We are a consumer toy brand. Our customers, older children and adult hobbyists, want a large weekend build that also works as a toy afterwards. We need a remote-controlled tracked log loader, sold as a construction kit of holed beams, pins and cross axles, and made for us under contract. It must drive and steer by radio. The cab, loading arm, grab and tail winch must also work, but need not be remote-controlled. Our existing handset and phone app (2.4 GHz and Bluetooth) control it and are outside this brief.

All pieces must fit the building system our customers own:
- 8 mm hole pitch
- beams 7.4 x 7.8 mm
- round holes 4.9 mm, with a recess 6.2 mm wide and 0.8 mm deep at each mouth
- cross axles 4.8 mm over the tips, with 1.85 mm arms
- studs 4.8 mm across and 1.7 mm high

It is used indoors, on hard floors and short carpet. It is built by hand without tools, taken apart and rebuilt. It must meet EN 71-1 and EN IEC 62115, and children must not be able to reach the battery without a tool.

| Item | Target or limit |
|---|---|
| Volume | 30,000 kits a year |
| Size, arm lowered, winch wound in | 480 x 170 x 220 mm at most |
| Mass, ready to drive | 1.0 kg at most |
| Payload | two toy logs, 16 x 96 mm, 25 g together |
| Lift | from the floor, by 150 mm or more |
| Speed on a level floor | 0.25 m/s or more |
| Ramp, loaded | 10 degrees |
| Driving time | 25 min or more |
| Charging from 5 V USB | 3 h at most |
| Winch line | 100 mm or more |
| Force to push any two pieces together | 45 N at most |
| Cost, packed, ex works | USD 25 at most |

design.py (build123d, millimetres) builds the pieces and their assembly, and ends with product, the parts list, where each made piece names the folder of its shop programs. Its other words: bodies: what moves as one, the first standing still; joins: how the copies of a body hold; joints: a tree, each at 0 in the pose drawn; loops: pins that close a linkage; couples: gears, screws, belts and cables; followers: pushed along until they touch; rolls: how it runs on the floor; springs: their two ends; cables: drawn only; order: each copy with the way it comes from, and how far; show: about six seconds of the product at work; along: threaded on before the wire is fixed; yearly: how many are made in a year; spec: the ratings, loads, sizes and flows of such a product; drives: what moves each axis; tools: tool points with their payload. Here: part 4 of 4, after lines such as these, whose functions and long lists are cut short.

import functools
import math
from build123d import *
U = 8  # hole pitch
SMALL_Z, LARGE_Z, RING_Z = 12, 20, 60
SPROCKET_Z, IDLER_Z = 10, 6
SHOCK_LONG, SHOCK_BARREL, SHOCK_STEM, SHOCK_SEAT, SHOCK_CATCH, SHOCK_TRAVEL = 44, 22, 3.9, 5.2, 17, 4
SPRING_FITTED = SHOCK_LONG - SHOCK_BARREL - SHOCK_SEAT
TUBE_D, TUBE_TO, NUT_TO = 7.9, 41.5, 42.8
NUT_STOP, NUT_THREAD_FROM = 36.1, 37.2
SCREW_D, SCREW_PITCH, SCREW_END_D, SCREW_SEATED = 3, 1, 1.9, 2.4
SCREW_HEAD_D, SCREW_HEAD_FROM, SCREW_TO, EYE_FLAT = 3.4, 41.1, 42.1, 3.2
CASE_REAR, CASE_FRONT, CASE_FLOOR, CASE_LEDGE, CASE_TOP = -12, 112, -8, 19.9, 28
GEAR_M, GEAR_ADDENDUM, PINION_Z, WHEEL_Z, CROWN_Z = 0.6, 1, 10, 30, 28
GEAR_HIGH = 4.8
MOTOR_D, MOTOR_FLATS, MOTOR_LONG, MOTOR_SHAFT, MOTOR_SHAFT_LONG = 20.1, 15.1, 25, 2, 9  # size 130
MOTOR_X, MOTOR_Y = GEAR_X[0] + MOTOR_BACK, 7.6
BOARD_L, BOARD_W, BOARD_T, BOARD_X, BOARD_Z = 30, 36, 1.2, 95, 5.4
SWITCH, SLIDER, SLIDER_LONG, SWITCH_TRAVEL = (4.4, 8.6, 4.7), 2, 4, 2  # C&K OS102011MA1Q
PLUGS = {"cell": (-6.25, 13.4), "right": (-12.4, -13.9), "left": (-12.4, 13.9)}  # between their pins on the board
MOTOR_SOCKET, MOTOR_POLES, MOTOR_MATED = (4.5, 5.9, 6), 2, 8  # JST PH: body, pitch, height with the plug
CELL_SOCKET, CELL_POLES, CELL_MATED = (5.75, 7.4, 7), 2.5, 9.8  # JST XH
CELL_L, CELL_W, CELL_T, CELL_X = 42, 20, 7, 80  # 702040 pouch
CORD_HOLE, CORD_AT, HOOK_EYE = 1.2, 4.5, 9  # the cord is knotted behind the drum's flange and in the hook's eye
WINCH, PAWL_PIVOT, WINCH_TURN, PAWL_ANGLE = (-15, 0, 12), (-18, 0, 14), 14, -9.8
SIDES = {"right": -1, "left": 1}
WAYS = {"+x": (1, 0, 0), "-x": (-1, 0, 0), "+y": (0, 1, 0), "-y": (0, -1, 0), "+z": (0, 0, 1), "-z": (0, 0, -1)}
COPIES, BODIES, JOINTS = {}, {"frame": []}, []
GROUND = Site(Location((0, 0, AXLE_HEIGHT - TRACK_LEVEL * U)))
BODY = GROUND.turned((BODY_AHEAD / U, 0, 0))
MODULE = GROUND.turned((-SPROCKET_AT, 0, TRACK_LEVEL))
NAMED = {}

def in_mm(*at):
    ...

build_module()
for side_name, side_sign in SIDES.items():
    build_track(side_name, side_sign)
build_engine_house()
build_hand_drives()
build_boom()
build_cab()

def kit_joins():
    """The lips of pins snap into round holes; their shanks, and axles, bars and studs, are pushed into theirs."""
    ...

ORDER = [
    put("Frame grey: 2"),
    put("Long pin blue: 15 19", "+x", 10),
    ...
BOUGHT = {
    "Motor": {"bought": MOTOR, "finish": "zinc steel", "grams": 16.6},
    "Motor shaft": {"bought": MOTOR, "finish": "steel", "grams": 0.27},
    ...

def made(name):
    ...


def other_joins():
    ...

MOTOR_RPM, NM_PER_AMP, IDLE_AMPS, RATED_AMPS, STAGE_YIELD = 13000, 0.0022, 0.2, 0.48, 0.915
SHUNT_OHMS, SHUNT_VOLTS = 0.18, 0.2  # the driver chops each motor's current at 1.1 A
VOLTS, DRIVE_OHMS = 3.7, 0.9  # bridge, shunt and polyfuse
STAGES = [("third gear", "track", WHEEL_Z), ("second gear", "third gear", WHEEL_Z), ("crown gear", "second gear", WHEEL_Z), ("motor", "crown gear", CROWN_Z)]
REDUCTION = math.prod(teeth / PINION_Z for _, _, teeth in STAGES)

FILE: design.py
RATED_TORQUE, PEAK_TORQUE = (round((amps - IDLE_AMPS) * NM_PER_AMP * REDUCTION * STAGE_YIELD ** len(STAGES), 3) for amps in (RATED_AMPS, SHUNT_VOLTS / SHUNT_OHMS))
TRACK_SPEED = round(MOTOR_RPM * 6 / REDUCTION * (1 - IDLE_AMPS * DRIVE_OHMS / VOLTS))
RAM_IN, RAM_OUT = round(NAMED["ram long"] - NUT_TO - EYE_FLAT, 1), round(NUT_STOP + SCREW_HEAD_FROM - NAMED["ram long"], 1)
KNOB_PER_MM = 360 / SCREW_PITCH * SMALL_Z / LARGE_Z  # the whole stroke takes 19 turns
CORD_LONG, CORD_PER_DEGREE = 120, 0.08
SETTINGS = {
    "boom knob": {"range": [-RAM_OUT * KNOB_PER_MM, RAM_IN * KNOB_PER_MM]},
    "tilt crank": {"range": [-90, 25.5], "holds_by": list(NAMED["tilt crank"])},
    "claw": {"range": [-40, 154.5], "holds_by": [NAMED["claw pin"], NAMED["fork beam"][-1]]},
    "pawl": {"range": [-5, 20]},
    "winch": {"range": [0, CORD_LONG / CORD_PER_DEGREE]},
    "hook": {"range": [0, CORD_LONG], "comes_out": True},
    "power switch": {"range": [0, SWITCH_TRAVEL], "holds_by": NAMED["switch"]},
    **{f"{side} door": {"range": [-60, 60], "holds_by": list(NAMED[f"{side} door"])} for side in SIDES},
    **{f"{side} arm": {"range": [0, 8.2]} for side in SIDES},
}


def mesh(follows, drive, ratio, follower, driver):
    return {"follows": follows, "drive": drive, "ratio": ratio, "between": [follower, driver]}


COUPLES = [
    *[mesh(f"{side} {stage}", f"{side} {last}", -teeth / PINION_Z * (s if stage == "motor" else 1), NAMED[f"{side} {stage}"], NAMED[f"{side} {last}"]) for side, s in SIDES.items() for stage, last, teeth in STAGES],
    mesh("cab idler", "cab knob", -SMALL_Z / LARGE_Z, NAMED["cab idler"][1], NAMED["cab knob"][1]),
    mesh("cab pinion", "cab idler", -LARGE_Z / SMALL_Z, NAMED["cab pinion"][1], NAMED["cab idler"][1]),
    mesh("cab", "cab pinion", -LARGE_Z / RING_Z, NAMED["ring"], NAMED["cab pinion"][2]),
    mesh("boom shaft", "boom knob", -LARGE_Z / SMALL_Z, NAMED["boom shaft"][1], NAMED["boom knob"][1]),
    mesh("boom idler", "boom shaft", -SMALL_Z / LARGE_Z, NAMED["boom idler"], NAMED["boom pinion"][1]),
    mesh("actuator nut", "boom idler", LARGE_Z / SMALL_Z, NAMED["nut"][1], NAMED["boom idler"]),  # the actuator's swing rolls its pinion a little further round the idler
    mesh("ram", "actuator nut", -SCREW_PITCH / 360, NAMED["ram"][0], NAMED["nut"][0]),
    mesh("thumb wheel", "claw", -SMALL_Z / LARGE_Z, NAMED["thumb wheel"], NAMED["claw"]),
    {"follows": "hook", "drive": "winch", "ratio": CORD_PER_DEGREE, "cable": True},
]


def lead(finish, *points, d=0.9):
    """A wire inside the power module: AWG 28 for a motor, AWG 24 for the cell."""
    return {"d": d, "finish": f"{finish} rubber", "through": [["frame", MODULE.point(in_mm(*p)), list(WAYS.get(way, way))] for p, way in points]}


def leads():
    plug_top, tail = BOARD_Z + BOARD_T + MOTOR_MATED, MOTOR_X + MOTOR_LONG + 3
    wires, pole = [], MOTOR_POLES / 2
    for side, s in SIDES.items():
        x, y = BOARD_X + PLUGS[side][0], PLUGS[side][1]
        wires += [lead("red", ((tail, s * MOTOR_Y, GEAR_HIGH + 6.6), (0.6, 0, 0.8)), ((x - 2, y - s * 3, plug_top + 2.8), (0.7, s * 0.7, 0)), ((x, y - s * pole, plug_top), "-z")),
                  lead("black", ((tail, s * MOTOR_Y, GEAR_HIGH - 6.6), (0, s, 0)), ((tail - 0.6, s * 12, GEAR_HIGH), "+z"), ((tail - 0.6, y + s * pole, plug_top), "+z"),
                       ((x - 2.5, y + s * pole, plug_top + 2.7), "+x"), ((x, y + s * pole, plug_top), "-z"))]
    x, y = BOARD_X + PLUGS["cell"][0], PLUGS["cell"][1]
    return wires + [lead(colour, ((x + 3 * n, CELL_W / 2, CASE_TOP - 5), "+y"), ((x, y + CELL_POLES / 2 * n, BOARD_Z + BOARD_T + CELL_MATED), "-z"), d=1.2) for colour, n in (("red", -1), ("black", 1))]


def driven(turns):
    """Both tracks forward by so many turns of their sprockets; the links carry the front sprockets and the idlers round."""
    return {f"{side} {wheel}": turns * 360 * SPROCKET_Z / teeth for side in SIDES for wheel, teeth in (("track", SPROCKET_Z), ("front sprocket", SPROCKET_Z), ("idler", IDLER_Z))}


CORD = {"d": 0.6, "finish": "grey rubber", "through": [["winch", BODY.point((WINCH[0] - 0.52, 0, WINCH[2])), [0, 0, -1]], ["frame", BODY.point((-16.4, 0, 8.9)), [-0.6, 0, -0.8]],
                                                      ["frame", BODY.point((-18, 0, 8)), [-1, 0, 0]], ["frame", BODY.point((-20.6, 0, 8)), [-1, 0, 0]], ["hook", BODY.point((-21.4 - HOOK_EYE / U, 0, 8)), [-1, 0, 0]]]}

product = {
    "name": "Remote-controlled tracked log loader kit",
    "yearly": 30000,
    "pieces": {name: BOUGHT.get(name) or made(name) for name in COPIES},
    "bodies": BODIES,
    "joins": kit_joins() + other_joins(),
    "joints": [joint | SETTINGS.get(joint["name"], {}) for joint in JOINTS],
    "loops": [{"between": ["ram", "boom"], "at": NAMED["ram pin"], "axis": [0, 1, 0]}, {"between": ["tilt link", "tilt crank"], "at": NAMED["tilt pin"], "axis": [0, 1, 0]},
              *[{"between": [f"{side} shock travel", "frame"], "at": NAMED[f"{side} shock"][0].point((0, 0, 0)), "axis": [0, 1, 0]} for side in SIDES]],
    "couples": COUPLES,
    "followers": [{"joint": "pawl", "between": [NAMED["pawl"], NAMED["winch"][4]], "toward": -1}],
    "springs": [{"copy": spring, "from": [rod.body, rod.point(in_mm(SHOCK_SEAT, 0, 0))], "to": [rod.body.removesuffix(" travel"), rod.point(in_mm(SHOCK_SEAT + SPRING_FITTED, 0, 0))]}
                for rod, _, _, spring in (NAMED[f"{side} shock"] for side in SIDES)],
    "rolls": {"along": [1, 0, 0], "wheels": [[f"{side} track", NAMED[f"{side} sprocket"]] for side in SIDES], "driven_by": "right track"},
    "drives": [{"joint": f"{side} track", "by": [NAMED[f"{side} can"], NAMED[f"{side} rotor"]], "rated": RATED_TORQUE, "peak": PEAK_TORQUE, "speed": TRACK_SPEED} for side in SIDES],
    "tools": [{"on": NAMED["fork beam"][0], "at": NAMED["log"], "payload_kg": 0.025}],
    # Rails: the cell gives 3.0 to 4.2 V at up to 3 A, through its protection and a 1.5 A polyfuse, to a DRV8833 dual H-bridge and, through the slide switch, to a 3.3 V, 250 mA regulator.
    # The 3.3 V rail feeds the Bluetooth controller, its lamp and the sounder. USB gives 5 V at 250 mA to the charger. Each motor and the cell have two leads and a plug.
    # The driver has its own dead time and thermal cut-out, and limits each motor to 1.1 A (1.35 at most), so both draw under 2.7 A when they start or reverse on a full cell.
    # The controller reads both shunts and stops a motor that stays blocked for a second; behind that, each motor has a 0.75 A polyfuse, which at 60 C holds 0.53 A and trips by 1.06 A.
    # The bridges coast when the controls are let go or the link drops; the slide switch, drawn on, cuts the controller and puts the driver to sleep.
    "cables": [*leads(), CORD],
    "order": ORDER,
    "show": [{"move": driven(1) | {"claw": 55}, "seconds": 1},
             {"move": {"boom knob": 27 * KNOB_PER_MM, "cab knob": -150}, "seconds": 2.2},
             {"move": {"claw": -15}, "seconds": 0.5},
             {"move": {"boom knob": 0, "tilt crank": 20}, "seconds": 2.2},
             {"move": driven(0) | {"cab knob": 500, "tilt crank": -50, "right door": 50}, "seconds": 1.2}],
    "spec": {"grams": 800, "volts": VOLTS},
}
